Hand-over note after the visit to a builder of trailer frames and steel racking

They weld long fillet seams by hand, can't find enough welders, and want a six-axis arc-welding robot that arrives ready to weld, with its stand and welding equipment. Others in their trade asked for the same, so plan for 1,500 a year.

**Work**
- Reach 1,440 mm from the base axis to the wrist centre, with 10 kg payload at the tool flange.
- Base turns ±150° or more; torch turns ±180° or more about itself.
- Base, shoulder and elbow at 150°/s or more, forearm roll and wrist bend at 200°/s, torch rotation at 450°/s.
- Returns to a point within ±0.1 mm.
- Frames are tacked by hand and the joints wander, so it must find the seam ahead of the arc.
- The torch cable must not catch in their clamps; that ended their last trial.
- If the torch hits a clamp, the robot must stop and the torch must go back to its place.

**Given equipment**
- Air-cooled 350 A torch, neck bent 35°, cable 22 mm thick.
- 1.2 mm wire on ISO 544 spools, 270 x 100 mm, 12 kg; bores from 50.5 mm.
- Our control cabinet: six 220 V servo drives, stop circuit, 24 V. Gas and air come in 8 mm hose.

**Site**
- The stand may cover 1.25 x 1.25 m of floor. M16 anchors are allowed.
- The mezzanine takes 550 kg for everything, full spool included.
- Grinding dust, spatter, splashed water: IP54.
- Power is cut every weekend. The arm must not sag, and must know its position on Monday.

**Money**
Parts and assembly should stay under €12,000, without the cabinet.

**Design reasoning**

**1. What the reach asks of each joint**

I set the shoulder 155 mm ahead of the base axis, the lower arm at 615 mm, and the wrist centre 640 mm forward of the elbow and 200 mm above it: 155 + 615 + √(640² + 200²) = 1,440 mm. Two links of similar length also let the torch fold back near the base. The flange lies 100 mm beyond the wrist centre.

- Shoulder (J2), arm stretched: the payload alone asks 98 N x 1.39 m = 136 Nm. With the links, feeder and torch I estimate 570 Nm, to be tested.
- Elbow (J3), forearm level: payload 98 N x 0.74 m = 73 Nm; about 179 Nm in all, also an estimate, and more when the forearm dips until the wrist is level with the elbow.
- Forearm roll and wrist bend (J4, J5): 98 N x 0.1 m = 10 Nm, plus the torch.
- Base (J1): no weight to lift, only inertia. The payload gives 10 kg x 1.54² = 24 kg m²; I estimate 85 in all.

**2. The torch cable runs through the forearm and wrist**

A cable over the forearm is cheap and easy to change. But with ±180° of torch rotation it winds round the wrist, and it is what catches in clamps. So J4 and J6 are hollow. The J4 sleeve has a bore of 38 mm for the 22 mm cable and two 8 mm motor leads; the J6 sleeve has 44 mm. The price is two large-bore strain-wave reducers made to order.

**3. The wrist motors stay in the forearm**

Each wrist cheek is 36 mm thick (22 to 58 mm from the middle). The smallest suitable servo is 40 mm square and 106 mm long, so it doesn't fit. Concentric tubes round the cable would need several special bevel gears. Instead, two 100 W motors lie across the forearm and drive belts under its side covers. J5 goes straight into its reducer. J6 continues through a cross shaft on the J5 axis, a bought mitre pair and a 24/58 gear pair. Bending J5 therefore also turns J6, which the controller must take out.

**4. The base motor stands beside its axis**

Nine lines up to 14 mm thick must cross J1. A coaxial motor would block them, and an outside loop would sweep round the stand. A hollow cycloidal reducer leaves room for a tube of 50 mm bore. The motor stands 91.5 mm aside and drives a 26/96 gear pair. The gears' play matters: 0.16 mm at a radius of 72 mm, divided by 32.5, is 0.1 mm in total at full reach. That uses half of the ±0.1 mm band.

J2 and J3 have coaxial motors and cycloidal reducers, whose main bearings also carry the arm.

**5. Motors against loads**

Continuous torque is motor torque x ratio x efficiency, or the reducer's limit if lower.

| Joint | Working | Gives | Needs |
|---|---|---|---|
| J1 | 4 x 120 x 0.8 | 380 Nm | acceleration only |
| J2 | 6.4 x 129 x 0.8 | 660 Nm | about 570 |
| J3 | 2.4 x 121 x 0.8 = 232 | 167 Nm (reducer) | 179 or more |
| J4 | 0.64 x 1.6 x 50 x 0.7 | 35 Nm | 10 plus torch |
| J5 | 0.32 x 1.5 x 80 x 0.7 = 27 | 22 Nm (reducer) | 10 plus torch |
| J6 | 0.32 x 48.3 x 0.7 = 11 | 9 Nm (reducer) | off-axis weight |

J1's peak of 1,100 Nm reaches 169°/s (2.95 rad/s) in 85 x 2.95 / 1,100 = 0.23 s by that inertia estimate.

Catalogue servos with belts and gears are here because of the €12,000; hollow frameless motors would be more compact but need their own bearings, brakes and encoders.

**6. Iron up to the elbow, aluminium beyond**

The lower arm's middle is a closed box, about 120 x 63 mm, with walls of 8 to 10 mm. J2's peak of 1,200 Nm gives at most 1,200,000 / 86,000 mm³ = 14 MPa there, so stiffness decides. Aluminium in the same shape would bend about 2.4 times as far and save only some 36 Nm at J2. Lower arm and turret are ductile iron, the base is cast iron. Elbow, forearm and wrist body are aluminium A356, because their weight acts at the end of the arm.

**7. Wire, torch and seam**

The feeder rides behind the elbow, in line with J4, so it pushes wire straight into the torch cable. On the stand it would push through every bend of the arm. The 12 kg spool stays on the turret, where J2 and J3 don't lift it. A 1.9 m conduit joins them. Welding current is kept off the arm by a 5 mm acetal plate and shoulder bushes at the feeder; the insulation of the bought torch and its mount is to be tested.

A laser and camera look at the joint 60 mm ahead of the arc, from 135 mm away. A bought collision sensor opens the stop circuit and reseats the torch.

**8. Cables that turn, and a memory for Monday**

A slack loop under the base's deck lets about 0.9 m of each line share J1's turn, between two rubber grips. Two trunks run up the arm to a plug-in terminal block in the elbow. Every motor has a spring-applied brake and an absolute encoder; a 3.6 V cell (not drawn) behind a hatch in the base keeps the encoders' count.

**9. A stand that needs anchors**

The floor plate is 1,120 x 1,100 x 20 mm, under a column of 250 mm square tube with 8 mm walls. I estimate that the weight holds down 845 Nm of J2's 1,200 Nm peak. The site allows anchors, so four 18 mm holes take M16 anchors, which saves a wider or heavier stand.

**10. Making 1,500 a year**

- Base, turret, lower arm, elbow, forearm, wrist body: sand cast with cores, then milled. The volume pays for patterns, but hardly for pressure-die tools of this size. Most machined faces carry 3 mm of stock.
- Covers of elbow and forearm: gravity die cast, 4 mm walls, 3° draft.
- Cut edges that a hand meets: chamfered by 0.4 mm on the mill, or tumbled. They are drawn sharp.
- Stand: laser-cut plates and sawn tube; the pedestal is welded, its top faced afterwards, and bolted to the floor plate.
- Plates and brackets: laser cut, bent where needed.
- Shafts, sleeves, flanges and pulleys: turned. Gears: hobbed and hardened.
- Grips and grommets: moulded nitrile rubber.
- Bought: motors, reducers, bearings, seals, belts, mitre gears, connectors and most of the welding kit.

**11. Assembly and service**

1. Build the stand.
2. Fit the J1 reducer and centre gear into the turret, then the base and cable tube from below; set this on the stand.
3. Add connector plate, battery hatch and J1 motor.
4. Add the J2 reducer, lower arm and J2 motor, then the elbow with its J3 reducer, and the J3 motor.
5. Fit J4's shaft and reducer, then the forearm, J4 motor and belt.
6. Build the wrist on the bench, slide it into the fork, and close it with the J5 unit and the stub.
7. Fit wrist motors and belts, then feeder, spool, torch and tracker.

Slotted motor plates tension the belts, which lie behind screwed covers. Gauge pins, notches and a blade set each joint's zero.

**12. Check against the brief**

Two changes named below are not yet in the model: it still has the present J3 reducer and the tracker's lead outside the wrist.

- Reach: met, 1,440 mm.
- Payload 10 kg, centred at the flange: J3's 410 Nm peak can move it; the duty is to be tested. Missed for a long hold with the forearm level and the torch on top: 179 against 167 Nm, and worse with the forearm dipped. Before release J3 needs a larger reducer, chosen once the torque with the forearm dipped is worked out, which the motor's 232 Nm must cover too. It adds cost, and weight for J2 to lift. A load centred further out takes up J4's and J5's margin.
- Turns: met, ±167° base (asked ±150°), ±210° torch (asked ±180°).
- Speeds: the gearing gives 169°/s for J1 to J3, then 280, 240 and 520°/s, with the motors at 3,380 to 4,800 rpm. They give their rated torque at about 3,000 rpm (2,000 W / 6.4 Nm = 312 rad/s), so full speed in a steady cycle is to be tested. The mitre gears then run at 6,280 rpm; noise and life to be tested.
- ±0.1 mm: to be tested.
- Seam finding: 60 mm ahead of the arc; accuracy to be tested.
- Cable clear of clamps: missed, by the tracker's lead. The torch cable passes through J4 and J6, but lies open in the forearm's channel and fork, where it bows as J5 bends; whether it catches there is to be tested. The tracker's lead loops outside the wrist and can catch. Before release it must run inside, through J6 and J4 beside the torch cable; the room there, its twist and its way out behind the torch are to be worked out.
- Torch crash: stop contact and reseating sensor provided; to be tested.
- Torch, wire and gas: met; the 22 mm cable passes bushes of 36 mm, the 50.2 mm spindle enters the smallest spool bore of 50.5 mm, and the unions take 8 mm hose.
- Cabinet: six 220 V motors for six drives, but the match isn't shown. Drive currents (J2 peaks at 15 A), encoder protocol and the 24 V load of about 6.3 A have to be checked against its ratings before release.
- Ready to weld: open. The welding power source is neither given nor in the model; the buyer must be asked who supplies it.
- Floor: met, 1,120 x 1,100 mm within 1,250 x 1,250 mm. Anchors are needed at J2's peak torque.
- Mass: robot, stand and welding kit come to 170 + 295 + 29 = 494 kg by estimate, under the 550 kg. For everything it isn't shown: the larger J3 reducer has to be added, and the cabinet and power source too if they stand on the mezzanine.
- IP54: gaskets and seals provided; to be tested.
- Power cut: brakes and absolute encoders provided; holding to be tested. The back-up cell has yet to be chosen, for the encoders' 0.3 mA.
- Cost: not costed; parts and assembly have to be priced against the €12,000 before release. Catalogue servos, sand castings and the welded stand serve it; the two special reducers work against it.

design.py (build123d, millimetres) builds the pieces and their assembly, and ends with product, the parts list, where each made piece names the folder of its shop programs. Its other words: bodies: what moves as one, the first standing still; joins: how the copies of a body hold; joints: a tree, each at 0 in the pose drawn; couples: gears, screws, belts and cables; cables: drawn only; order: each copy with the way it comes from, and how far; show: about six seconds of the product at work; yearly: how many are made in a year; spec: the ratings, loads, sizes and flows of such a product; drives: what moves each axis; tools: tool points with their payload. Part 1 of 5:

FILE: design.py
"""Six-axis hollow-wrist arc-welding robot, 1,440 mm reach and 10 kg payload, on its pedestal, with spool, feeder, torch and seam tracker.

Each link has its own axes: X forward, Y to the side of the lower arm, Z up.
"""
import math
from collections import namedtuple
from functools import cache

from build123d import *


# ---- Axes and pose
SHOULDER_X, SHOULDER_Z = 155, 450
ARM_LENGTH = 615
ELBOW_RISE, FOREARM_LENGTH = 200, 640
FLANGE_X = 100
LEAN, PITCH, BEND = -35, -5, 95  # lower arm from upright, forearm from level, wrist from straight

# ---- Stand
FEET_HEIGHT, PLATE = 50, 20
FLOOR_X, FLOOR_Y = (-600, 520), (-550, 550)
PEDESTAL_FOOT, PEDESTAL_TOP, TOP_PLATE = 600, 350, 18  # the top is faced after welding
COLUMN, COLUMN_WALL, COLUMN_HEIGHT = 250, 8, 412
STAND_HEIGHT = FEET_HEIGHT + 2 * PLATE + COLUMN_HEIGHT + TOP_PLATE
FOOT_PAD, FOOT_SOLE = 90, 3  # rubber soles hold the stand against the peak torque of J1

# ---- Castings; a foundry would round their inside corners to R 3; here and in the cores they are sharp
STOCK = 3  # left on faces that are machined
FOOT, FOOT_THICK = 340, 20
DRUM_D, DRUM_TOP, IRON_WALL = 324, 160, 8
DECK_UNDER, DECK_TOP, DECK_CAST = 55, 70, 74
BOX_REAR, BOX_HALF, BOX_TOP, BOX_GASKET = -320, 85, 125, 3.5
ZERO_BLOCK_FACE, ZERO_BLOCK_FOOT, BOX_LUG = 178, 112, (-200, -150)
TURRET_FOOT, TURRET_RIM = DRUM_TOP + 3, 295
TURRET_NECK, CENTRE_GEAR_Z, TURRET_FLOOR = DECK_TOP + 55, DECK_TOP + 76, DECK_TOP + 117
NECK_BORE_DEPTH = 20  # the bore for the J1 reducer runs on into the pinion's pocket
BOWL_ROWS = [(TURRET_FOOT, 0, 0, DRUM_D / 2), (230, 9, -5, 172), (300, 21, -9, 184), (370, 36, -7, 195), (450, 48, 0, 202), (560, 58, 0, 208)]  # z, centre x, centre y, radius
SKIRT_X, SKIRT_D = -58, 312
CHEEK_R, CHEEK_MOTOR, CHEEK_FACE, CHEEK_WEB = 98, -25, 22, 12
PAD_FACE, PAD_X, PAD_Z = -192, (-50, 50), (195, 260)
ARM_J2, ARM_J2_FLOOR, ARM_J3, ARM_J3_FLOOR = 62, 86, 78, 100
ARM_HUB_R, ARM_TOP_R = 90, 70
ELBOW_MOTOR, ELBOW_FACE, NECK_SIDE, ELBOW_REAR = -8, 44, -42, -80
BARREL_D, BARREL_END, J4_SEAT = 124, 272, 256
BELT_CASE, J4_MOTOR_FACE, BELT_COVER = 108, 126, 20
JUNCTION_FACE, JUNCTION_DOME = 124, 41
ROOT_X, ROOT_FLOOR = -362, -350
FORK, FORK_BOTTOM, FORE_SEAT, FORE_SIDE, FORE_COVER, NOSE_R = 60, -175, 65, 79, 95, 52
GASKET, GASKET_SHEET, COVER_WALL = 1.2, 1.5, 4  # the screws squeeze the sheet by a fifth
SLOT, WRIST_SIDE = 22, 58
HEAD_BACK, HEAD_FACE, HEAD_HALF = 40, 91, 52

# ---- Drives
J1_MODULE, J1_PINION, J1_WHEEL, J1_UNIT = 1.5, 26, 96, 32.5
J1_OFFSET = J1_MODULE * (J1_PINION + J1_WHEEL) / 2
J1_PILOT = 70  # of the centre gear on its reducer
J2_RATIO, J3_RATIO = 129, 121
J4_UNIT, J5_UNIT, J6_UNIT = 50, 80, 30
J4_OFFSET, J4_SMALL, J4_LARGE = 101.5, 30, 48  # the centres of a belt of 400
WRIST_SMALL, WRIST_LARGE = 16, 24
J5_MOTOR_X, J6_MOTOR_X, WRIST_MOTOR_Z = -224, -290, 76
J6_MODULE, J6_PINION, J6_WHEEL, MITRE_TEETH = 1, 24, 58, 20
J6_OFFSET = J6_MODULE * (J6_PINION + J6_WHEEL) / 2
J5_FACE = -43
BELT_PITCH, BELT_WIDTH, BELT_BACK, PULLEY_WIDTH, PULLEY_FLANGE = 5, 9, 1.7, 12, 1.5  # HTD 5M
SLIP, TIGHT, BACKLASH = 0.04, 0.02, 0.08  # off a spigot that slides in, off the seat of a large bearing, off each tooth
EASY, FLOAT = 0.01, 0.5  # only one ring of a bearing is pressed: the play of the other, and its end room where it floats
KEY, KEY_LENGTH, KEY_DEPTHS = 3, 6, {3: (1.8, 1.4), 5: (3, 2.3), 6: (3.5, 2.8)}  # DIN 6885: by width, the depths in shaft and hub; motors and mitre gears of 8 come with the key of 3

# ---- Welding kit
SPOOL_AT, SPOOL_D, SPOOL_WIDTH, HOLDER = (-125, 420), 270, 100, 6
SPOOL_BORE, SPINDLE_D = 50.5, 50.2  # ISO 544 spools have bores of 50.5 to 53
SPOOL_SEAT, FELT, FELT_PRESSED, SPINDLE_END = 33, 3, 2.5, 150
FEEDER_X, FEEDER_Y, FEEDER_Z, BRACKET, INSULATOR = (-215, -10), (-80, 60), (160, 305), 6, 5
ADAPTER, SENSOR_X, SENSOR_END = 16, 140, 252
NECK_D, NECK_STRAIGHT, NECK_R, NECK_ANGLE = 16, 123, 80, 35
NECK_BEND, TIP_END = SENSOR_END + NECK_STRAIGHT, 73
SHANK_D, SHANK, SHANK_FLAT, NECK_SCREW_X = 14, 24, 6, 247  # the neck plugs into the sensor
TRACKER_Y, TRACKER_NOSE, TRACKER_PLATE = (-18, 20), 409, 5
FOLD_R = 9
EDGE_BREAK = 0.4  # cut edges that a hand meets are chamfered on the mill, or tumbled; they are drawn sharp

BASE = Pos(0, 0, STAND_HEIGHT) * Rot(0, 0, -90)
ARM = BASE * Pos(SHOULDER_X, 0, SHOULDER_Z) * Rot(0, LEAN, 0)
ELBOW = ARM * Pos(0, 0, ARM_LENGTH) * Rot(0, PITCH - LEAN, 0)
FORE = ELBOW * Pos(FOREARM_LENGTH, 0, ELBOW_RISE)
WRIST = FORE * Rot(0, BEND, 0)

# ---- Metric screws: pitch, clearance hole, head diameter, socket
Metric = namedtuple("Metric", "pitch clear head socket")
M = {3: Metric(0.5, 3.4, 5.5, 2.5), 4: Metric(0.7, 4.5, 7, 3), 5: Metric(0.8, 5.5, 8.5, 4), 6: Metric(1, 6.6, 10, 5), 8: Metric(1.25, 9, 13, 6),
     10: Metric(1.5, 11, 16, 8), 16: Metric(2, 18, 24, 14), 20: Metric(2.5, 22, 30, 17)}


# ================================================================ Sketching and features
WAYS = {"+X": (1, 0, 0), "-X": (-1, 0, 0), "+Y": (0, 1, 0), "-Y": (0, -1, 0), "+Z": (0, 0, 1), "-Z": (0, 0, -1)}
Turned = namedtuple("Turned", "outer inner")
Hub = namedtuple("Hub", "u v r")  # a circle that an outline wraps round


def facing(up, point=(0, 0, 0)):
    """The plane through a point that looks along up."""
    return Plane(point, x_dir=(0, 1, 0) if up[1] == "X" else (1, 0, 0), z_dir=WAYS[up])


def across(axis, at):
    """The sketch plane across an axis: (y, z) across X, (x, z) across Y, (x, y) across Z."""
    return {"X": Plane.YZ.offset(at), "Y": Plane.XZ.offset(-at), "Z": Plane.XY.offset(at)}[axis]


def spots(axis, at, points):
    """Sketch points as places in the piece."""
    return [tuple(across(axis, at).from_local_coords(p)) for p in points]


def at_angles(d, angles, centre=(0, 0)):
    return [(centre[0] + d / 2 * math.cos(math.radians(a)), centre[1] + d / 2 * math.sin(math.radians(a))) for a in angles]


def circle_of(d, count, start=0.0, centre=(0, 0)):
    return at_angles(d, [start + 360 * k / count for k in range(count)], centre)


def grid(us, vs):
    return [(u, v) for u in us for v in vs]


def outline(*nodes):
    """A face of lines and tangent arcs, anticlockwise through corners (u, v, radius) and round Hubs."""
    def tangent(a, b):
        span = b[0] - a[0]
        way = span.normalized().rotate(Axis.Z, -math.degrees(math.asin((b[1] - a[1]) / span.length)))
        right = Vector(way.Y, -way.X)
        return a[0] + right * a[1], b[0] + right * b[1], way

    rings = [(Vector(n[0], n[1]), n.r if isinstance(n, Hub) else 0) for n in nodes]
    runs = [tangent(a, b) for a, b in zip(rings, rings[1:] + rings[:1])]
    bends = []
    for k, node in enumerate(nodes):
        (_, start, way), (end, _, onward) = runs[k - 1], runs[k]
        if not isinstance(node, Hub) and len(node) == 3:
            leg = node[2] * math.tan(math.radians(way.get_angle(onward)) / 2)
            start, end = start - way * leg, end + onward * leg
        bends.append((start, way, end))
    edges = []
    for (start, way, end), (onto, onward, _) in zip(bends, bends[1:] + bends[:1]):
        if (end - start).length > 1e-6:
            edges.append(Edge.make_tangent_arc(start, way, end))
        if (onto - end).dot(onward) <= 0:
            raise ValueError(f"two radii overlap near {tuple(end)}")
        edges.append(Edge.make_line(end, onto))
    return Face(Wire(edges))


def inset(face, by):
    return Face(face.outer_wire().offset_2d(-by))


def oblong(us, vs, r=0.0):
    return outline(*[(u, v, r) for u, v in ((us[0], vs[0]), (us[1], vs[0]), (us[1], vs[1]), (us[0], vs[1]))])


def slab(axis, sketch, start, end, mode=Mode.ADD):
    """Extrudes a sketch along an axis."""
    return extrude(across(axis, start) * sketch, end - start, dir=WAYS["+" + axis], mode=mode)


def rods(axis, centres, d, start, end, mode=Mode.ADD):
    """Round bosses or holes along an axis."""
    return add([Solid.make_cylinder(d / 2, abs(end - start), facing("+" + axis, p)) for p in spots(axis, min(start, end), centres)], mode=mode)


def lathe(profile, mode=Mode.ADD):
    """Revolves (diameter, z) points about Z."""
    return revolve(Face(Wire.make_polygon([(d / 2, 0, z) for d, z in profile])), Axis.Z, mode=mode)


def steps(start, *lengths):
    """A stepped profile from z = start: each (diameter, z) holds up to that z."""
    ends = [start] + [z for _, z in lengths]
    return [p for (d, z), before in zip(lengths, ends) for p in ((d, before), (d, z))]


def turned(outside, inside=(), edge=0.5):
    """The outer and the inner profile of a turned piece from z = 0, with a lead-in chamfer at each end."""
    def broken(points, way):
        (d0, z0), (d1, z1) = points[0], points[-1]
        return [(d0 + way * 2 * edge, z0), (d0, z0 + edge), *points[1:-1], (d1, z1 - edge), (d1 + way * 2 * edge, z1)]

    return Turned(broken(steps(0, *outside), -1), broken(steps(0, *inside), 1) if inside else [])


def ramped(shape, z, length, rise=0.5):
    """The same piece with a lead-in for a seal's lip on the shoulder that falls at z."""
    k, d = next((k, d) for k, (d, at) in enumerate(shape.outer) if at == z)
    return shape._replace(outer=[*shape.outer[:k], (d, z - length), (d - 2 * rise, z), *shape.outer[k + 1:]])


def turn(shape):
    lathe(shape.outer + (shape.inner[::-1] or [(0, shape.outer[-1][1]), (0, 0)]))


CENTRE, OUT = [(0, 0)], Mode.SUBTRACT

# A machined feature. up: the side that the tool comes from; at: the floor of a seat or flat, the mouth of a hole.
Cut = namedtuple("Cut", "kind name up at points size depth inner", defaults=[0])


def seat(name, up, floor, points, d, height, inner=0):
    """A round face or flat-bottomed bore; inner is the hole that is already there."""
    return Cut("seat", name, up, floor, points, d, height, inner)


def flat(name, up, floor, us, vs, height, r=11):
    """A rectangular face or pocket."""
    return Cut("flat", name, up, floor, (us, vs), r, height)


def drilled(name, up, mouth, points, d, depth):
    return Cut("drill", name, up, mouth, points, d, depth)


def reamed(name, up, mouth, points, d, depth):
    return Cut("ream", name, up, mouth, points, d, depth)


def tapped(name, up, mouth, points, size, depth):
    """Full thread to depth; the core hole goes three pitches further."""
    return Cut("tap", name, up, mouth, points, size, depth)


def lead_in(name, up, mouth, points, d, size=1.0, room=0):
    """The chamfer at the mouth of a bore; room is a narrow counterbore in front of it."""
    return Cut("lead", name, up, mouth, points, d, size, room)


def slot(name, up, floor, ends, width, height):
    """A round-ended slot between two centres."""
    return Cut("slot", name, up, floor, ends, width, height)


def key_ends(z):
    return [(0, z + side * (KEY_LENGTH - KEY) / 2) for side in (-1, 1)]


def key_seat(shaft_d, z):
    """The closed seat of a key, on a shaft's +X side."""
    return slot("key seat", "+X", shaft_d / 2 - KEY_DEPTHS[KEY][0], key_ends(z), KEY, KEY_DEPTHS[KEY][0])


def keyway_to(bore, key):
    return bore / 2 + KEY_DEPTHS[key][1]


def keyway(bore, key, start, end):
    """Through a hub, on its +X side."""
    slab("Z", oblong((0, keyway_to(bore, key)), (-key / 2, key / 2)), start, end, OUT)


def ring_seat(name, up, face, points, bore, cord, inner=0):
    """A recess in which the mating face squeezes an O-ring by a fifth."""
    return seat(name, up, face - int(up[0] + "1") * 0.8 * cord, points, round(bore + 2.6 * cord, 1), 0.8 * cord, inner)


def sunk(name, up, mouth, points, size):
    """The countersink of an ISO 10642 head."""
    return Cut("sink", name, up, mouth, points, round(2.3 * size, 1), 0)


def machine(cuts):
    """Takes the machined features off the piece that is being built."""
    for cut in cuts:
        axis, sign = cut.up[1], int(cut.up[0] + "1")
        if cut.kind == "seat":
            rods(axis, cut.points, cut.size, cut.at, cut.at + sign * cut.depth, OUT)
        elif cut.kind == "flat":
            slab(axis, oblong(*cut.points, cut.size), cut.at, cut.at + sign * cut.depth, OUT)
        elif cut.kind == "slot":
            slab(axis, outline(*[Hub(*p, cut.size / 2) for p in cut.points]), cut.at, cut.at + sign * cut.depth, OUT)
        elif cut.kind == "lead":
            add([Solid.make_cone(cut.size / 2 - 0.5, cut.size / 2 + cut.depth, cut.depth + 0.5, facing(cut.up, p).offset(-cut.depth - 0.5)) for p in spots(axis, cut.at, cut.points)], mode=OUT)
        elif cut.kind == "sink":
            add([Solid.make_cone(0, cut.size / 2, cut.size / 2, facing(cut.up, p).offset(-cut.size / 2)) for p in spots(axis, cut.at, cut.points)], mode=OUT)
        else:
            holes = [Solid.make_cylinder(cut.size / 2, cut.depth, facing(cut.up, p).offset(-cut.depth)) for p in spots(axis, cut.at, cut.points)]
            if cut.kind == "tap":
                pitch = M[cut.size].pitch
                holes += [Solid.make_cylinder(tap_drill(cut.size) / 2, 3 * pitch, facing(cut.up, p).offset(-cut.depth - 3 * pitch)) for p in spots(axis, cut.at, cut.points)]
            add(holes, mode=OUT)


def tap_drill(size):
    return round(size - M[size].pitch + 0.01, 1)


# ================================================================ Bolt patterns
J2_CENTRE, J3_CENTRE, J4_CENTRE = [(SHOULDER_X, SHOULDER_Z)], [(0, ARM_LENGTH)], [(0, ELBOW_RISE)]
J1_MOTOR, J4_MOTOR, J6_SHAFT = [(0, -J1_OFFSET)], [(-J4_OFFSET, ELBOW_RISE)], [(J6_OFFSET, 0)]
FEET = grid((FLOOR_X[0] + 70, FLOOR_X[1] - 70), (FLOOR_Y[0] + 70, FLOOR_Y[1] - 70))
ANCHORS = grid((-430, 0), (-335, 335))  # for the site's M16 floor anchors, which take about 0.5 kN each in a hard stop of J2
PEDESTAL_BOLTS, SPARE_HOLES = grid((-265, 265), (-200, 200)), grid((-225, 225), (-245, 245))
FOOT_BOLTS, FOOT_DOWELS = grid((-140, 140), (-140, 140)), [(105, 152), (-105, -152)]
PLATE_SCREWS = grid((-77, 77), (14, 65, 114))
Connector = namedtuple("Connector", "at pitch window columns rows poles")  # pitch: of its screws
POWER, SIGNAL = Connector((0, 94), 130, 112, 12, 4, 46), Connector((24, 34), 83, 65, 7, 6, 42)  # bulkhead housings of size 24B and 10B
CONNECTOR_SCREWS = [(c.at[0] + u, c.at[1] + v) for c in (POWER, SIGNAL) for u, v in grid((-c.pitch / 2, c.pitch / 2), (-16, 16))]
WELD_SOCKET, GAS_FITTINGS, EARTH_AT = [(-46, 30)], [(-57, 60), (-32, 60)], [(-76, 0)]
BULKHEAD_D, BULKHEAD_FLATS, BULKHEAD_NUT = 16, 19, 5  # M16 x 1, of the hose unions and the elbow's panel sockets
UNION_ENDS, HOSE_D, HOSE_GRIP = (-24, 16), 8, 18  # a push-in socket at each end
HATCH_AT, HATCH, HATCH_WINDOW, HATCH_SCREWS = (-264, 62), (78, 112), (52, 96), grid((-33, 33), (-36, 36))  # for the encoders' cell
BOARD_SIZE, BOARD_HOLES = (90, 46), grid((-41, 41), (-19, 19))
BOARD_POSTS = [(v, u) for u, v in BOARD_HOLES]
TUBE_SCREWS, J1_OUT_SCREWS, J1_CASE_SCREWS, CENTRE_GEAR_SCREWS = circle_of(72, 4, 45), circle_of(120, 9), circle_of(204, 8, 22.5), circle_of(84, 6)
LID_SCREWS = at_angles(SKIRT_D - 26, (146, 171, 196, 226), (SKIRT_X, 0))
PAD_SCREWS = grid(PAD_X, PAD_Z)
DECK_HOLES, TURRET_WEEPS = circle_of(240, 4, 45), at_angles(270, (130, 180, 228, 320))  # they hold the castings on the mill
SIGHT_HOLE, SIGHT_FACE = [(20, 92)], 165
LIFTING_HOLES = [(10, 192), (10, 216)]
STOP_R, STOP_POST, STOP_PIN, STOP_SUNK, STOP_FREE = 136, 105, 20, 36, 24  # the J1 stop pin
BUFFER_D, BUFFER_PAD, J3_LUG_FACE = 30, 10, 75
J2_STOPS, J3_STOPS = [(155, 42, 564), (205, 42, 337)], [(-14, 60, -93), (96, 60, 0)]  # seats of the buffers at the forward and the rear end
# At its zero each joint takes a gauge: a pin through both links at J1, J2, J3 and J5, a pin along both rims at J4, a blade at J6
ZERO_PIN, ZERO_BLADE, J6_ZERO = 6, 3, 105
J1_ZERO, J2_ZERO, J3_ZERO, J4_ZERO, J5_ZERO = [(10, 171)], [(23, 107)], [(7, -84)], [(0, -BARREL_D / 2)], [(0, -39)]
J1_GREASE, J2_VENT, J3_VENT, J3_VENT_Z = [(-66, 14)], [(-2, SHOULDER_Z)], [(25, 17)], -71
J2_GREASE, J3_GREASE = [(0, -48)], [(0, 36)]
J1_DRAIN, GALLERY_Z = at_angles(132, [100]), 63  # grease goes in above the J1 gears, down through the reducer and out along the deck
J1_OUTLET = [(J1_DRAIN[0][0], GALLERY_Z)]
HARNESS_POSTS, POST_FACE, POST = [(-47, 30), (-47, -24)], TURRET_FLOOR - 2, 35
TUNNEL = ((-50, 50), (11, 50))  # from the connector box to the room under the deck
ARM_CLAMPS, ELBOW_CLAMP, CLAMP_STEM = [(-28, ARM_J2_FLOOR, 104), (-20, ARM_J3_FLOOR, 530)], (134, 87, 156), 56  # feet of the harness clamps
J2_OUT_SCREWS = at_angles(104, [side + a for side in (0, 180) for a in (-36, -12, 12, 36)])
J3_OUT_SCREWS = at_angles(72, [side + a for side in (0, 180) for a in (-35, 0, 35)])
J4_OUT_SCREWS, J5_OUT_SCREWS, J5_CASE_SCREWS, STUB_SCREWS = circle_of(62, 8, 22.5), circle_of(32, 8, 22.5), circle_of(72, 8, 22.5), circle_of(54, 6)
J6_CASE_SCREWS, FLANGE_SCREWS, TOOL_SCREWS, SENSOR_SCREWS = circle_of(88, 6, 30), circle_of(63, 6), circle_of(63, 6, 30), circle_of(62, 6)
TOOL_DOWEL, DOWEL_D, SENSOR_PIN = at_angles(63, [15]), 4, [(19.5, 0)]  # they clock the torch to J6
RETAINER_SCREWS, RETAINER = circle_of(74, 3, 60), 2
PRONG_SCREWS, PRONG_BOSS = grid((-140,), (-62, 62)), 110
HEAD_SCREWS = grid((-44, 44), (-38, 38))
CLAMP_PADS = [(-32, 216, 160), (-36, 408, 164)]  # x, z, y of the pads for hose clamps
CLAMP_HOLES = [[(x - 18, z), (x + 18, z)] for x, z, _ in CLAMP_PADS]
JUNCTION_SCREWS = [(245, 222), (245, 180), (185, 124), (117, 205), (155, 259), (200, 259)]
BELT_SCREWS = [(y, ELBOW_RISE + z) for y, z in ((48, 0), (-45, 47), (-45, -47), (-147, 0))]
SIDE_SCREWS = [(45.5, 0), (-70, 76), (-170, 105), (-345, 101), (-347, 13), (-240, 17), (-110, -8)]
J4_SLOTS, WRIST_SLOTS = [(0, 39), (0, -39), (40, 0)], [(28, 0), (-28, 12), (-28, -12)]
BRACKET_SCREWS, FEEDER_SCREWS = grid((2, 20), (-6, 44)), grid((-195, -118), (-35, 22))
DOOR_SCREW, TORCH_SOCKET, PIN_SCREW, FEED_ROLLS = [(-112, 191)], 4, [(-3, ELBOW_RISE)], grid((-140, -85), (251,))
SPINDLE_SCREWS, GUIDE_AT = circle_of(76, 4, 45), [(-100, 582)]
TRACKER_LID_SCREWS, TRACKER_SCREWS, CLAMP_SCREWS, PINCH_SCREW = [(311, 29), (334, 68), (398, 40)], [(328, 21), (382, 21)], [(289, 6), (297, -4)], [(293, -15)]

Servo = namedtuple("Servo", "side length cap_d cap pilot_d pilot circle screw flange shaft_d shaft key")
SERVO_J1 = Servo(110, 112, 80, 25, 95, 4, 130, 8, 12, 19, 33, 6)
SERVO_J2 = Servo(130, 118, 92, 30, 110, 5, 145, 8, 12, 22, 45, 6)
SERVO_J3 = SERVO_J1._replace(length=104)
SERVO_J4 = Servo(60, 100, 54, 24, 50, 3, 70, 4, 6, 14, 28, 5)
SERVO_WRIST = Servo(40, 84, 36, 22, 30, 2.5, 46, 4, 6, 8, 25, 3)

# Reducers with z = 0 on the case's seat and the output toward +z: diameters and the z at which each ends.
Reducer = namedtuple("Reducer", "spigot_d spigot flange_d flange nose_d nose out_d out circle screws screw")
UNIT_J2 = Reducer(160, 16, 189, 24, 160, 36, 135, 43, 174, 16, 8)
UNIT_J3 = Reducer(124, 18, 145, 20, 124, 30, 105, 37, 135, 16, 6)
UNIT_J4 = Reducer(90, 26, 110, 10, 92, 16, 82, 22, 101, 8, 4)


def motor_screws(servo, centre=(0, 0)):
    return circle_of(servo.circle, 4, 45, centre)


def case_screws(unit, centre=(0, 0)):
    return circle_of(unit.circle, unit.screws, 180 / unit.screws, centre)


def about(centre, points):
    return [(centre[0] + u, centre[1] + v) for u, v in points]


def square(centre, width, height=None):
    """The two ranges of a rectangle about a centre."""
    return [(c - size / 2, c + size / 2) for c, size in zip(centre, (width, height or width))]


# ================================================================ Base
@cache
def base_casting():
    rear = BOX_REAR + BOX_GASKET
    with BuildPart() as base:
        rods("Z", CENTRE, DRUM_D, 0, DRUM_TOP)
        with BuildPart() as box:
            slab("Z", outline((rear, -BOX_HALF), (-215, -BOX_HALF, 8), (-195, -66, 8), (-140, -66), (-140, 66), (-195, 66, 8), (-215, BOX_HALF, 8), (rear, BOX_HALF)), 3, BOX_TOP)
            fillet([e for e in box.edges().group_by(Axis.Z)[-1] if rear + 1 < e.center().X < -141], 5)
        slab("Z", oblong(*square((0, 0), FOOT), 22), -STOCK, FOOT_THICK + 2)
        slab("Z", oblong((-22, 22), (150, ZERO_BLOCK_FACE), 4), ZERO_BLOCK_FOOT, DRUM_TOP)  # block for the J1 zero pin
        slab("Z", oblong(BOX_LUG, (-22, 22), 4), 140, DRUM_TOP)  # lug over the connector box
        slab("Y", oblong(*square(SIGHT_HOLE[0], 26), 3), 150, SIGHT_FACE)
        # deck, cable room and stop post
        lathe([(0, DECK_CAST), (DRUM_D - 28, DECK_CAST), (DRUM_D - 2 * IRON_WALL, DECK_CAST + 6), (DRUM_D - 2 * IRON_WALL, DRUM_TOP), (0, DRUM_TOP)], OUT)
        lathe([(0, -STOCK), (300, -STOCK), (298, DECK_UNDER - 4), (286, DECK_UNDER + 2), (0, DECK_UNDER + 2)], OUT)
        lathe([(0, DECK_UNDER - STOCK), (160, DECK_UNDER - STOCK), (174, DECK_UNDER + 2), (0, DECK_UNDER + 2)])
        slab("Y", oblong(*square(J1_OUTLET[0], 20, 19), 3), 78, DRUM_D / 2 - 10)  # rib round the grease gallery
        rods("Z", CENTRE, 50, 0, DRUM_TOP, OUT)
        slab("Z", outline((-157, -14), (-154, -30), (20 - STOP_R, -30, 12), (20 - STOP_R, 30, 12), (-154, 30), (-157, 14)), DECK_TOP, STOP_POST - 4)  # the wall backs the stop post
        rods("Z", [(-STOP_R, 0)], BUFFER_D, STOP_POST - 4, STOP_POST + STOCK)
        slab("X", oblong((-70, 70), (12, 116), 12), rear, -300, OUT)
        slab("X", oblong((-77, 77), (11, 117), 8), -302, -222, OUT)
        slab("X", oblong((-58, 58), (11, 117), 8), -223, -168, OUT)
        slab("X", oblong(*TUNNEL, 8), -169, -125, OUT)
        slab("Y", oblong(*square(HATCH_AT, *HATCH_WINDOW), 4), 60, BOX_HALF, OUT)
    return base.part


BASE_CUTS = [
    flat("foot", "-Z", 0, *square((0, 0), FOOT + 10), STOCK),
    seat("underside of the deck", "-Z", DECK_UNDER, CENTRE, 170, STOCK, 50),
    ring_seat("tube O-ring", "-Z", DECK_UNDER, CENTRE, 56, 2, 50),
    tapped("tube screws and earth screw", "-Z", DECK_UNDER, TUBE_SCREWS + EARTH_AT, 5, 9.5),
    drilled("foot bolts", "-Z", 0, FOOT_BOLTS, 18, FOOT_THICK + 2),
    reamed("dowels", "-Z", 0, FOOT_DOWELS, 10, FOOT_THICK + 2),
    seat("reducer seat", "+Z", DECK_TOP, CENTRE, 150, 4, 50),
    seat("cable tube bore", "+Z", DECK_UNDER - 1, CENTRE, 56, 16, 50),
    seat("stop post", "+Z", STOP_POST, [(-STOP_R, 0)], BUFFER_D + 2, STOCK),
    seat("bolt faces", "+Z", FOOT_THICK, FOOT_BOLTS, 32, 2, 18),
    drilled("reducer screws", "+Z", DECK_TOP, J1_OUT_SCREWS, 11, 15),
    drilled("grease drain", "+Z", DECK_TOP, J1_DRAIN, 6, DECK_TOP - GALLERY_Z),
    lead_in("reducer seat", "+Z", DECK_CAST, CENTRE, 150),
    reamed("stop pin", "+Z", STOP_POST, [(-STOP_R, 0)], STOP_PIN, STOP_SUNK),
    reamed("J1 zero pin", "+Z", DRUM_TOP, J1_ZERO, ZERO_PIN, 48),
]
BASE_HOLES = [
    tapped("deck plugs", "+Z", DECK_CAST, DECK_HOLES, 8, 17),
    drilled("drain of the drum", "-Y", -DRUM_D / 2, [(0, DECK_CAST + 3.5)], 6, 16),
    tapped("J1 grease outlet", "+Y", DRUM_D / 2, J1_OUTLET, 10, 14),
    drilled("grease gallery", "+Y", DRUM_D / 2, J1_OUTLET, tap_drill(10), 99),
    tapped("hatch screws", "+Y", BOX_HALF, about(HATCH_AT, HATCH_SCREWS), 4, 8),
    tapped("plate screws", "-X", BOX_REAR + BOX_GASKET, PLATE_SCREWS, 4, 10),
    tapped("sight hole for the J1 seal", "+Y", SIGHT_FACE, SIGHT_HOLE, 6, 13),
]


def machined(casting, cuts):
    with BuildPart() as piece:
        add(casting)
        machine(cuts)
    return piece.part


def make_base():
    return machined(base_casting(), BASE_HOLES + BASE_CUTS)


# ================================================================ Turret
CHEEK = [(20, 318), (270, 318), (270, SHOULDER_Z - 60), Hub(*J2_CENTRE[0], CHEEK_R), (53, 345, 28), (20, 338)]
J2_BOSS_D = UNIT_J2.flange_d + 3  # keeps a wall of 5 round the case screws
SPOOL_PADS, LIFTING_BOSS = [[Hub(x, z, 16) for z in PAD_Z] for x in PAD_X], [Hub(*p, 23) for p in LIFTING_HOLES]


def bowl(wall):
    """The turret's flared half, or the room in it."""
    return Solid.make_loft([Wire.make_circle(r - wall, Plane((x, y, z), x_dir=(0, 1, 0))) for z, x, y, r in BOWL_ROWS])


def dome(wall):
    """The turret's closed half, or the room in it."""
    r = DRUM_D / 2 - wall
    return Solid.revolve(Plane.XZ * outline((0, TURRET_FOOT), (r, TURRET_FOOT), (r, 274 - wall / 2, 70 - wall), (112 - wall / 2, 330 - wall, 50 - wall), (0, 336 - wall)), 180, Axis.Z)


@cache
def turret_casting():
    far, floor, web, side = (-400, 400), TURRET_FOOT + 11, CHEEK_FACE - CHEEK_WEB, CHEEK_MOTOR + 1
    cheek = outline(*CHEEK)
    with BuildPart() as room:
        add(bowl(IRON_WALL))
        slab("Y", oblong(far, (floor, 600)), -300, web, Mode.INTERSECT)
        with BuildPart():
            add(dome(IRON_WALL))
            slab("Y", oblong(far, (floor, 600)), web, 300, Mode.INTERSECT)
        rods("Z", [(SKIRT_X, 0)], SKIRT_D - 2 * IRON_WALL, floor + 3, 400)
        with BuildPart():  # the rim sweeps up to the cheek, and is blunt all the way
            slab("Y", outline((-400, TURRET_RIM), (150, TURRET_RIM, 190), (295, 470), (295, 600), (-400, 600)), -300, side)
            slab("X", outline((-168, 296), (side, 296), (side, 406), (-66, 396, 90)), 110, 300, OUT)
        slab("Y", oblong(far, (325, 600)), side, CHEEK_FACE)
        slab("Y", oblong((-400, -20), (TURRET_RIM, 600), 20), -100, 300)
        slab("Y", oblong((-150, -40), (235, 400), 25), 70, 300)  # the harness leaves here
        with BuildPart(mode=OUT) as upright:  # the cheek, rounded on the motor's side above the rim
            slab("Y", cheek, side, CHEEK_FACE)
            fillet(upright.edges().group_by(Axis.Y)[0].filter_by_position(Axis.Z, 340, 600).filter_by_position(Axis.X, 21, 269), 7)
            slab("Y", cheek & oblong((200, 300), (300, 406)), side, CHEEK_FACE)
        with BuildPart(mode=OUT):  # the dome's roof stays
            slab("Y", oblong((-20, 200), (250, 450)), CHEEK_FACE, 200)
            add(dome(IRON_WALL), mode=OUT)
    with BuildPart() as turret:
        add(bowl(0))
        slab("Y", oblong(far, (0, 555)), -300, CHEEK_FACE, Mode.INTERSECT)
        with BuildPart():
            add(dome(0))
            slab("Y", oblong(far, (0, 600)), CHEEK_FACE, 300, Mode.INTERSECT)
        rods("Z", [(SKIRT_X, 0)], SKIRT_D, TURRET_FOOT + 5, TURRET_RIM)
        for pad in SPOOL_PADS:
            slab("Y", outline(*pad), PAD_FACE - STOCK, -145)
        slab("Y", outline(*LIFTING_BOSS), 150, -PAD_FACE + STOCK)
        with BuildPart() as hood:  # the dome swells in front of the harness
            rods("Y", [(12, 284)], 60, 90, 146)
            fillet(hood.edges().group_by(Axis.Y)[-1], 8)
        add(room.part, mode=OUT)
        rods("Y", J2_CENTRE, J2_BOSS_D, CHEEK_FACE - 26, CHEEK_FACE + STOCK)
        extrude(across("Y", side) * oblong(*square(J2_CENTRE[0], SERVO_J2.side + 2), 13), STOCK + 1, taper=20)  # motor pad
        (upper, _, _), (lower, _, _) = J2_STOPS
        slab("X", outline((-16, 536), (CHEEK_FACE - 1, 536), (CHEEK_FACE - 1, 549), (57, 549, 3), (57, 579, 5), (16, 579, 8)), upper, upper + 30)
        slab("X", outline((4, 322), (57, 322, 5), (57, 352, 5), (4, 352)), lower, lower + 22)
        slab("Y", outline((156, 225), (lower + 16, 324), (lower + 1, 324), (lower + 1, 318), (150, 270)), CHEEK_FACE - 2, CHEEK_FACE + 14)  # rib under the lower lug
        rods("Y", J2_CENTRE, UNIT_J2.spigot_d - 2 * STOCK, 8, CHEEK_FACE + STOCK, OUT)
        rods("Y", J2_CENTRE, 126, -8, 8, OUT)
        rods("Y", J2_CENTRE, 50, CHEEK_MOTOR - STOCK, 0, OUT)
        rods("Z", LID_SCREWS, 18, TURRET_RIM - 22, TURRET_RIM + 4)
        # neck over the J1 reducer, gear room, motor pad and stop lug
        rods("Z", CENTRE, 228, TURRET_NECK - STOCK, TURRET_FOOT + 1)
        rods("Z", J1_MOTOR, 64, TURRET_NECK + 10, TURRET_FOOT + 1)
        slab("Z", oblong((-55, 55), (-146, 48), 12), TURRET_FOOT + 1, TURRET_FLOOR - 1)
        slab("Z", oblong((-54, 54), (-145, -38), 12), TURRET_FLOOR - 1, TURRET_FLOOR + STOCK)
        rods("Z", CENTRE, 176, TURRET_NECK - STOCK, TURRET_NECK + NECK_BORE_DEPTH - 2, OUT)
        rods("Z", CENTRE, 160, TURRET_NECK, TURRET_FOOT, OUT)
        rods("Z", CENTRE, 62, TURRET_NECK, 200, OUT)
        rods("Z", J1_MOTOR, 50, CENTRE_GEAR_Z - 4, 200, OUT)
        slab("X", outline((-12, STOP_POST + 3), (12, STOP_POST + 3), (12, 134), (30, TURRET_FOOT + 1), (-30, TURRET_FOOT + 1), (-12, 134)), STOP_R - 18, STOP_R + 12)
        slab("Z", oblong((110, STOP_R), (-12, 12)), TURRET_NECK + 4, TURRET_FOOT + 1)
    return turret.part


TURRET_HOLES = [
    drilled("weep holes", "-Z", TURRET_FOOT, TURRET_WEEPS, 7, 11),
    tapped("J1 grease inlet", "+Z", TURRET_FOOT + 11, J1_GREASE, 6, 11),
    tapped("J2 grease vent", "-X", SHOULDER_X - CHEEK_R - 1, J2_VENT, 6, 37),
    tapped("forward buffer", "-X", J2_STOPS[0][0], [J2_STOPS[0][1:]], 8, 16),
    tapped("rear buffer", "+X", J2_STOPS[1][0] + 22, [J2_STOPS[1][1:]], 8, 22),
]
TURRET_CUTS = [
    seat("neck", "-Z", TURRET_NECK, CENTRE, 232, STOCK, 176),
    seat("reducer spigot", "-Z", TURRET_NECK + NECK_BORE_DEPTH, CENTRE, 182, NECK_BORE_DEPTH, 158),
    seat("centre gear bearing", "-Z", CENTRE_GEAR_Z + 28 + FLOAT, CENTRE, 85 + EASY, 12, 62),
    seat("tube seal", "-Z", CENTRE_GEAR_Z + 37, CENTRE, 72, 9, 62),
    lead_in("reducer spigot", "-Z", TURRET_NECK, CENTRE, 182),
    lead_in("centre gear bearing", "-Z", TURRET_FOOT, CENTRE, 85),
    lead_in("tube seal", "-Z", CENTRE_GEAR_Z + 28 + FLOAT, CENTRE, 72, 0.8),
    reamed("J1 zero pin", "-Z", LIFTING_HOLES[0][1] - 23, J1_ZERO, ZERO_PIN, 10),
    tapped("J1 case screws", "-Z", TURRET_NECK, J1_CASE_SCREWS, 10, 18),
    flat("J1 motor face", "+Z", TURRET_FLOOR, (-55, 55), (-146, -37), STOCK, 12),
    seat("J1 motor pilot", "+Z", TURRET_FLOOR - 5, J1_MOTOR, SERVO_J1.pilot_d, 5, 50),
    ring_seat("J1 motor O-ring", "+Z", TURRET_FLOOR, J1_MOTOR, SERVO_J1.pilot_d, 2, SERVO_J1.pilot_d),
    seat("harness posts", "+Z", POST_FACE, HARNESS_POSTS, 12, 1),
    seat("lid bosses", "+Z", TURRET_RIM + 1, LID_SCREWS, 24, STOCK),
    lead_in("J1 motor pilot", "+Z", TURRET_FLOOR - 1.6, J1_MOTOR, SERVO_J1.pilot_d, 0.4),
    tapped("J1 motor screws", "+Z", TURRET_FLOOR, motor_screws(SERVO_J1, J1_MOTOR[0]), 8, 15),
    tapped("harness posts", "+Z", POST_FACE, HARNESS_POSTS, 6, 10),
    tapped("lid screws", "+Z", TURRET_RIM + 1, LID_SCREWS, 5, 10),
    seat("J2 reducer face", "+Y", CHEEK_FACE, J2_CENTRE, 194, STOCK, 154),
    seat("J2 reducer spigot", "+Y", CHEEK_FACE - 17, J2_CENTRE, UNIT_J2.spigot_d, 17, 124),
    flat("lifting boss", "+Y", -PAD_FACE, (-20, 40), (165, 243), STOCK),
    tapped("J2 case screws", "+Y", CHEEK_FACE, case_screws(UNIT_J2, J2_CENTRE[0]), 8, 18),
    lead_in("J2 reducer spigot", "+Y", CHEEK_FACE, J2_CENTRE, UNIT_J2.spigot_d),
    tapped("lifting holes", "+Y", -PAD_FACE, LIFTING_HOLES, 10, 18),
    reamed("J2 zero pin", "+Y", 57, about(*J2_CENTRE, J2_ZERO), ZERO_PIN, 7),
    flat("J2 motor face", "-Y", CHEEK_MOTOR, *square(J2_CENTRE[0], SERVO_J2.side + 4), 61, 12),
    flat("spool pads", "-Y", PAD_FACE, (-72, 72), (172, 283), STOCK),
    seat("J2 motor pilot", "-Y", CHEEK_MOTOR + 6, J2_CENTRE, SERVO_J2.pilot_d, 6, 50),
    ring_seat("J2 motor O-ring", "-Y", CHEEK_MOTOR, J2_CENTRE, SERVO_J2.pilot_d, 2, SERVO_J2.pilot_d),
    lead_in("J2 motor pilot", "-Y", CHEEK_MOTOR + 1.6, J2_CENTRE, SERVO_J2.pilot_d, 0.4),
    tapped("J2 motor screws", "-Y", CHEEK_MOTOR, motor_screws(SERVO_J2, J2_CENTRE[0]), 8, 15),
    tapped("holder screws", "-Y", PAD_FACE, PAD_SCREWS, 10, 17),
]


def make_turret():
    return machined(turret_casting(), TURRET_HOLES + TURRET_CUTS)


# ================================================================ Lower arm
ARM_SIDE = [Hub(0, 0, ARM_HUB_R), (8, 345, 640), Hub(0, ARM_LENGTH, ARM_TOP_R), (-108, 300, 2000)]
ARM_INNER, ARM_OUTER = 108, 171
CLAMP_FACE, CLAMP_OUTLINES = ARM_OUTER + 3, [[Hub(*p, 8) for p in holes] for holes in CLAMP_HOLES]


def arm_front(wall):
    """The lower arm seen from the front, (y, z): it steps out round the turret and back in to the elbow."""
    inner = [(ARM_J2, -120, 0), (ARM_J2, 88, 90), (ARM_INNER, 200, 280), (ARM_INNER, 425, 550), (ARM_J3, 545, 200), (ARM_J3, 720, 0)]
    outer = [(118, 720, 0), (122, 585, 300), (ARM_OUTER - 2, 435, 400), (ARM_OUTER, 200, 300), (106, 45, 200), (102, -120, 0)]
    return outline(*[(y + wall, z, r) for y, z, r in inner], *[(y - wall, z, r) for y, z, r in outer])


@cache
def lower_arm_casting():
    inside = ARM_INNER + IRON_WALL + 1
    with BuildPart() as room:
        slab("Y", inset(outline(*ARM_SIDE), IRON_WALL + 2), 0, 250)
        slab("X", arm_front(IRON_WALL), -200, 200, Mode.INTERSECT)
        slab("Y", oblong((-200, 200), (140, 495)), 0, 250, Mode.INTERSECT)
        slab("Y", outline(Hub(0, 0, ARM_HUB_R - 17), Hub(-20, 134, 50)), 0, 250)
        slab("Y", outline(Hub(-18, 494, 42), Hub(0, ARM_LENGTH, ARM_TOP_R - 15)), 0, 250)
        slab("X", outline((ARM_J2_FLOOR, -120), (ARM_J2_FLOOR, 122, 60), (inside, 197, 260), (inside, 427, 450), (ARM_J3_FLOOR, 499, 60), (ARM_J3_FLOOR, 720), (260, 720), (260, -120)), -200, 200, Mode.INTERSECT)
    with BuildPart() as arm:
        slab("Y", outline(*ARM_SIDE), 0, 250)
        slab("X", arm_front(0), -200, 200, Mode.INTERSECT)
        fillet([e for f in arm.faces() if abs(f.normal_at().Y) < 0.01 for e in f.edges() if abs(e.tangent_at(0.5).Y) < 0.9], 9)
        rods("Y", CENTRE, 152, ARM_J2 - 1, ARM_J2 + 8)
        rods("Y", J3_CENTRE, 118, ARM_J3 - 1, ARM_J3 + 8)
        for pad, (_, _, y) in zip(CLAMP_OUTLINES, CLAMP_PADS):
            slab("Y", outline(*pad), y - 4, CLAMP_FACE + STOCK)
        # stop lugs; each peg meets a buffer 3 degrees past either end of the range
        for centre, angle, root, reach, root_r, peg_d, tip, face in ((CENTRE[0], 195, 70, 116, 26, 27, 38, ARM_J2), (J3_CENTRE[0], 166, 56, 98, 19, 22, 55, ARM_J3)):
            peg = at_angles(2 * reach, [angle], centre)
            slab("Y", outline(Hub(*at_angles(2 * root, [angle], centre)[0], root_r), Hub(*peg[0], peg_d / 2 + 1)), face + 1, face + 27)
            rods("Y", peg, peg_d, tip, face + 1)
        add(room.part, mode=OUT)
    return arm.part


J2_OUT, J3_OUT = CHEEK_FACE + UNIT_J2.out, ELBOW_FACE + UNIT_J3.out
ARM_WEEPS = [(-42, 120), (2, 120), (-36, 515), (6, 515)]  # also hold the arm on the mill
LOWER_ARM_HOLES = [
    drilled("weep holes", "-Y", ARM_J2, ARM_WEEPS, 7, 42),
    tapped("J2 grease port", "+Y", ARM_J2_FLOOR, J2_GREASE, 6, ARM_J2_FLOOR - J2_OUT),
    tapped("J3 grease port", "+Y", ARM_J3_FLOOR, about(J3_CENTRE[0], J3_GREASE), 6, ARM_J3_FLOOR - J3_OUT),
]
LOWER_ARM_CUTS = [
    seat("J2 seat", "-Y", J2_OUT, CENTRE, UNIT_J2.out_d, 5),
    seat("J3 seat", "-Y", J3_OUT, J3_CENTRE, UNIT_J3.out_d, 5),
    ring_seat("J2 grease O-ring", "-Y", J2_OUT, J2_GREASE, 10, 1.5),
    ring_seat("J3 grease O-ring", "-Y", J3_OUT, about(J3_CENTRE[0], J3_GREASE), 10, 1.5),
    lead_in("J2 seat", "-Y", ARM_J2 - 1, CENTRE, UNIT_J2.out_d),
    lead_in("J3 seat", "-Y", ARM_J3 - 1, J3_CENTRE, UNIT_J3.out_d),
    drilled("J2 screws", "-Y", J2_OUT, J2_OUT_SCREWS, 11, 21),
    drilled("J3 screws", "-Y", J3_OUT, about(J3_CENTRE[0], J3_OUT_SCREWS), 11, 19),
    seat("J2 screw faces", "+Y", ARM_J2_FLOOR - 2, J2_OUT_SCREWS, 19, 2, 11),
    seat("J3 screw faces", "+Y", ARM_J3_FLOOR - 2, about(J3_CENTRE[0], J3_OUT_SCREWS), 19, 2, 11),
    *[flat("clamp pad", "+Y", CLAMP_FACE, *square((x, z), 60, 26), STOCK) for x, z, _ in CLAMP_PADS],
    *[tapped("harness clamp", "+Y", y, [(x, z)], 6, 9.5) for x, y, z in ARM_CLAMPS],
    tapped("hose clamps", "+Y", CLAMP_FACE, CLAMP_HOLES[0] + CLAMP_HOLES[1], 5, 20),
    reamed("J2 zero pin", "+Y", ARM_J2_FLOOR, J2_ZERO, ZERO_PIN, 20),
    reamed("J3 zero pin", "+Y", ARM_J3_FLOOR, about(*J3_CENTRE, J3_ZERO), ZERO_PIN, 22),
]


def make_lower_arm():
    return machined(lower_arm_casting(), LOWER_ARM_HOLES + LOWER_ARM_CUTS)


# ================================================================ Elbow
NECK = [Hub(0, 0, 77), (258, 142, 30), (258, ELBOW_RISE), (160, ELBOW_RISE), (124, 92, 60)]
JUNCTION = [(110, 266, 34), (110, 122, 34), (252, 112, 50), (252, 266, 44)]
SPOUT = [Hub(97, 86, 28), Hub(140, 168, 28)]
BELT_CASE_OUTLINE = [Hub(0, ELBOW_RISE, 55), (-154, ELBOW_RISE + 52, 35), (-154, ELBOW_RISE - 52, 35)]
NECK_WINDOW, NECK_WINDOW_D = [(98, 52)], 40
TERMINALS_AT, TERMINALS_FACE, TERMINALS_HIGH, TERMINAL_FLOOR, TERMINAL_SCREWS = (181, 201), 66, 16, 6, [(-32, 0), (46, 0)]
# The block's sockets: the plug's diameter and its place. The throat from the neck passes 24
TERMINALS = {"power trunk": (24, (177, 229)), "J3 power": (18, (189, 180)), "collision": (14, (150, 180)), "J4": (18, (210, 181)), "tracker": (14, (150, 222)),
             "J5": (18, (171, 202)), "J3 encoder": (14, (169, 178)), "J6": (18, (192, 203)), "feeder": (14, (212, 203)), "signal trunk": (24, (206, 229))}
PANEL_SOCKETS, SOCKET_ENDS, JUNCTION_REAR, JUNCTION_WALL = [(106, TERMINALS[name][1][1]) for name in ("tracker", "collision")], (-14, 18), JUNCTION[0][0], 6
# The J4 motor's plate slides 1.5 each way over a milled window, on a gasket in a rebate, and still laps it by 3 or more
J4_WINDOW, J4_WINDOW_R, J4_REBATE, J4_PLATE, J4_PLATE_R = 64, 6, 3, ((-37.5, 48), (-45, 45)), 16
# A wall with a lip seal keeps the grease at the J4 gear: it goes in behind the wave generator and out through the forearm's root
J4_WALL, J4_SEAL, J4_GREASE, J4_VENT = (208, 222), (55, 68, 8), [(226, -5)], [(0, -34.5)]
BARREL_PAD, CLIP_SCREW = ELBOW_RISE + 68, [(182, -5)]
DRIVER_HOLE, DRIVER_PAD = [(115, 0)], ELBOW_RISE + 58  # over the set screw of the J4 pulley

@cache
def elbow_casting():
    with BuildPart() as wiring:  # hollow neck and junction box
        slab("Y", outline((74, -8, 8), (230, 140, 8), (230, 156, 4), (160, 156, 4), (124, 84, 30), (74, 76, 8)), NECK_SIDE + 8, ELBOW_FACE - 16)
        slab("Y", inset(outline(*JUNCTION), JUNCTION_WALL), 16, JUNCTION_FACE + STOCK)
        rods("Y", NECK_WINDOW, NECK_WINDOW_D, NECK_SIDE - 1, 0)
        rods("X", J4_CENTRE, 116, 100, 280, OUT)
        for x, z in JUNCTION_SCREWS:  # the lowest boss stops short of the throat
            rods("Y", [(x, z)], 14, 0 if z > 150 else 100, 140, OUT)
        rods("Y", [ELBOW_CLAMP[::2]], 18, 0, ELBOW_CLAMP[1] + STOCK, OUT)
        rods("Y", about(TERMINALS_AT, TERMINAL_SCREWS), 14, 0, TERMINALS_FACE + STOCK, OUT)
    with BuildPart() as belt_room:
        slab("X", inset(outline(*BELT_CASE_OUTLINE), 5), BELT_CASE - STOCK, J4_MOTOR_FACE - 2)
        rods("X", BELT_SCREWS, 12, 90, 140, OUT)
    with BuildPart() as elbow:
        slab("Y", outline(*NECK), NECK_SIDE, ELBOW_FACE - 8)
        fillet(elbow.edges().filter_by(Axis.Y, reverse=True).filter_by_position(Axis.Z, -100, ELBOW_RISE - 1), 17)
        rods("X", J4_CENTRE, BARREL_D, J4_MOTOR_FACE + 4, BARREL_END + STOCK)
        fillet([e for e in elbow.edges(Select.NEW) if e.center().Z < 180], 8)
        slab("Y", outline(*JUNCTION), 10, JUNCTION_FACE + STOCK)
        rods("Y", CENTRE, 150, 0, ELBOW_FACE + STOCK)
        slab("X", outline(*BELT_CASE_OUTLINE), BELT_CASE - STOCK, J4_MOTOR_FACE + 12)
        slab("Y", oblong((ELBOW_REAR - STOCK, -40), (-22, 60), 6), ELBOW_MOTOR + 1, ELBOW_FACE - 6)  # pad for the feeder
        slab("X", outline((20, -112, 4), (J3_LUG_FACE, -112, 4), (J3_LUG_FACE, -78, 2), (42, -78), (42, -62), (20, -62)), J3_STOPS[0][0] - STOCK, 14)  # stop lugs
        slab("Y", oblong((J3_STOPS[1][0] - 16, J3_STOPS[1][0] + 16), (-24, J3_STOPS[1][2]), 2), 0, J3_LUG_FACE)
        extrude(across("Z", ELBOW_RISE + 54) * oblong((165, 235), (-26, 16), 10), 14, taper=10)  # pad on the barrel
        slab("Z", oblong((BELT_CASE - STOCK, J4_MOTOR_FACE + 8), (-9, 12)), ELBOW_RISE + 50, DRIVER_PAD)
        slab("Y", oblong((-120, 62), (-120, 62), 14), -60, ELBOW_MOTOR - STOCK, OUT)
        rods("Y", CENTRE, UNIT_J3.spigot_d - 2 * STOCK, 28, ELBOW_FACE + STOCK, OUT)
        rods("Y", CENTRE, 102, 8, 28, OUT)
        rods("Y", CENTRE, 44, -20, 8, OUT)
        rods("X", J4_CENTRE, 84, J4_MOTOR_FACE + 14, J4_WALL[0], OUT)
        rods("X", J4_CENTRE, 104, J4_MOTOR_FACE + 18, J4_WALL[0], OUT)
        rods("X", J4_CENTRE, UNIT_J4.spigot_d - 2 * STOCK, J4_WALL[1] + STOCK, 280, OUT)
        rods("X", J4_CENTRE, 106, J4_SEAT + STOCK, 280, OUT)
        rods("X", J4_CENTRE, 59, 100, 280, OUT)
        slab("X", oblong(*square(J4_MOTOR[0], J4_WINDOW - 2 * STOCK), J4_WINDOW_R), 110, 145, OUT)
        add([wiring.part, belt_room.part], mode=OUT)
    return elbow.part


ELBOW_HOLES = [
    tapped("J3 grease vent", "-Z", J3_VENT_Z - 4, J3_VENT, 6, 33),
    tapped("rear buffer", "-Z", -24, [J3_STOPS[1][:2]], 8, 24),
    tapped("J4 grease inlet", "+Z", BARREL_PAD, J4_GREASE, 6, 10),
    drilled("J4 grease inlet", "+Z", BARREL_PAD, J4_GREASE, 4, 25),
    tapped("lead clip", "+Z", BARREL_PAD, CLIP_SCREW, 5, 9),
    tapped("way for the driver", "+Z", DRIVER_PAD, DRIVER_HOLE, 8, 9),
    drilled("panel sockets", "-X", JUNCTION_REAR, PANEL_SOCKETS, BULKHEAD_D + 0.5, JUNCTION_WALL),
]
ELBOW_CUTS = [
    seat("J3 reducer face", "+Y", ELBOW_FACE, CENTRE, 152, STOCK, 118),
    seat("J3 reducer spigot", "+Y", ELBOW_FACE - 19, CENTRE, UNIT_J3.spigot_d, 19, 100),
    flat("junction box rim", "+Y", JUNCTION_FACE, (100, 262), (102, 276), STOCK),
    seat("terminal bosses", "+Y", TERMINALS_FACE, about(TERMINALS_AT, TERMINAL_SCREWS), 15, STOCK),
    seat("clamp boss", "+Y", ELBOW_CLAMP[1], [ELBOW_CLAMP[::2]], 20, STOCK),
    lead_in("J3 reducer spigot", "+Y", ELBOW_FACE, CENTRE, UNIT_J3.spigot_d),
    tapped("harness clamp", "+Y", ELBOW_CLAMP[1], [ELBOW_CLAMP[::2]], 6, 10),
    tapped("J3 case screws", "+Y", ELBOW_FACE, case_screws(UNIT_J3), 6, 17),
    tapped("terminal screws", "+Y", TERMINALS_FACE, about(TERMINALS_AT, TERMINAL_SCREWS), 4, 8),
    tapped("junction cover screws", "+Y", JUNCTION_FACE, JUNCTION_SCREWS, 4, 10),
    reamed("J3 zero pin", "+Y", J3_LUG_FACE, J3_ZERO, ZERO_PIN, 7),
    flat("J3 motor face", "-Y", ELBOW_MOTOR, (-90, 60), (-90, 60), STOCK, 14),
    seat("J3 motor pilot", "-Y", ELBOW_MOTOR + 5, CENTRE, SERVO_J3.pilot_d, 5, 44),
    ring_seat("J3 motor O-ring", "-Y", ELBOW_MOTOR, CENTRE, SERVO_J3.pilot_d, 2, SERVO_J3.pilot_d),
    lead_in("J3 motor pilot", "-Y", ELBOW_MOTOR + 1.6, CENTRE, SERVO_J3.pilot_d, 0.4),
    tapped("J3 motor screws", "-Y", ELBOW_MOTOR, motor_screws(SERVO_J3), 8, 15),
    seat("barrel end", "+X", BARREL_END, J4_CENTRE, BARREL_D + 4, STOCK, 104),
    seat("J4 reducer face", "+X", J4_SEAT, J4_CENTRE, 112, BARREL_END - J4_SEAT, 84),
    seat("J4 reducer spigot", "+X", J4_WALL[1], J4_CENTRE, UNIT_J4.spigot_d, J4_SEAT - J4_WALL[1], 59),
    seat("J4 grease seal", "+X", J4_WALL[1] - J4_SEAL[2], J4_CENTRE, *J4_SEAL[1:], 59),
    seat("J4 zero notch", "+X", BARREL_END - 8, about(*J4_CENTRE, J4_ZERO), ZERO_PIN, 8),
    lead_in("J4 reducer spigot", "+X", J4_SEAT, J4_CENTRE, UNIT_J4.spigot_d),
    lead_in("J4 grease seal", "+X", J4_WALL[1], J4_CENTRE, J4_SEAL[1], 0.8),
    tapped("J4 case screws", "+X", J4_SEAT, case_screws(UNIT_J4, J4_CENTRE[0]), 4, 12),
    flat("belt case rim", "-X", BELT_CASE, (-164, 65), (ELBOW_RISE - 62, ELBOW_RISE + 62), STOCK),
    flat("motor plate seat", "-X", J4_MOTOR_FACE, (J4_PLATE[0][0] - 2 - J4_OFFSET, J4_PLATE[0][1] + 2 - J4_OFFSET), (ELBOW_RISE - 46, ELBOW_RISE + 46), J4_MOTOR_FACE - BELT_CASE, J4_PLATE_R + 1),
    flat("rebate for the gasket", "-X", J4_MOTOR_FACE + GASKET, *square(J4_MOTOR[0], J4_WINDOW + 2 * J4_REBATE), GASKET, J4_WINDOW_R + J4_REBATE),
    flat("motor window", "-X", J4_MOTOR_FACE + 13, *square(J4_MOTOR[0], J4_WINDOW), 13 - GASKET, J4_WINDOW_R),
    seat("bearing retainer", "-X", J4_MOTOR_FACE, J4_CENTRE, 83, 2, 59),
    seat("J4 shaft bearing", "-X", J4_MOTOR_FACE + 7, J4_CENTRE, 65 + EASY, 7, 59),
    flat("feeder pad", "-X", ELBOW_REAR, (-16, 48), (-30, 68), STOCK),
    flat("buffer face", "-X", J3_STOPS[0][0], (43, 85), (-122, -76), STOCK),
    lead_in("J4 shaft bearing", "-X", J4_MOTOR_FACE, J4_CENTRE, 65, 0.5),
    tapped("retainer screws", "-X", J4_MOTOR_FACE, about(*J4_CENTRE, RETAINER_SCREWS), 3, 8),
    tapped("belt cover screws", "-X", BELT_CASE, BELT_SCREWS, 4, 10),
    tapped("motor plate screws", "-X", J4_MOTOR_FACE, about(J4_MOTOR[0], J4_SLOTS[:2]), 4, 12),
    tapped("motor plate screw in the barrel", "-X", J4_MOTOR_FACE, about(J4_MOTOR[0], J4_SLOTS[2:]), 4, 12),
    tapped("feeder bracket screws", "-X", ELBOW_REAR, BRACKET_SCREWS, 8, 14),
    tapped("forward buffer", "-X", J3_STOPS[0][0], [J3_STOPS[0][1:]], 8, 16),
]


def make_elbow_housing():
    return machined(elbow_casting(), ELBOW_HOLES + ELBOW_CUTS)


# ================================================================ Forearm and wrist
FORE_OUTLINE = [Hub(0, 0, NOSE_R), (-165, 120, 420), (ROOT_X + 6, 112, 22), (ROOT_X + 6, 4, 14), (-190, 14, 330)]
J5_MOTOR, J6_MOTOR = (J5_MOTOR_X, WRIST_MOTOR_Z), (J6_MOTOR_X, WRIST_MOTOR_Z)
CABLE_WAY, MOTOR_WAY_X, MOTOR_WAY = 40, -322, [Hub(0, -7, 11), Hub(0, 9, 11)]  # for the leads of the wrist motors and their plugs of 18
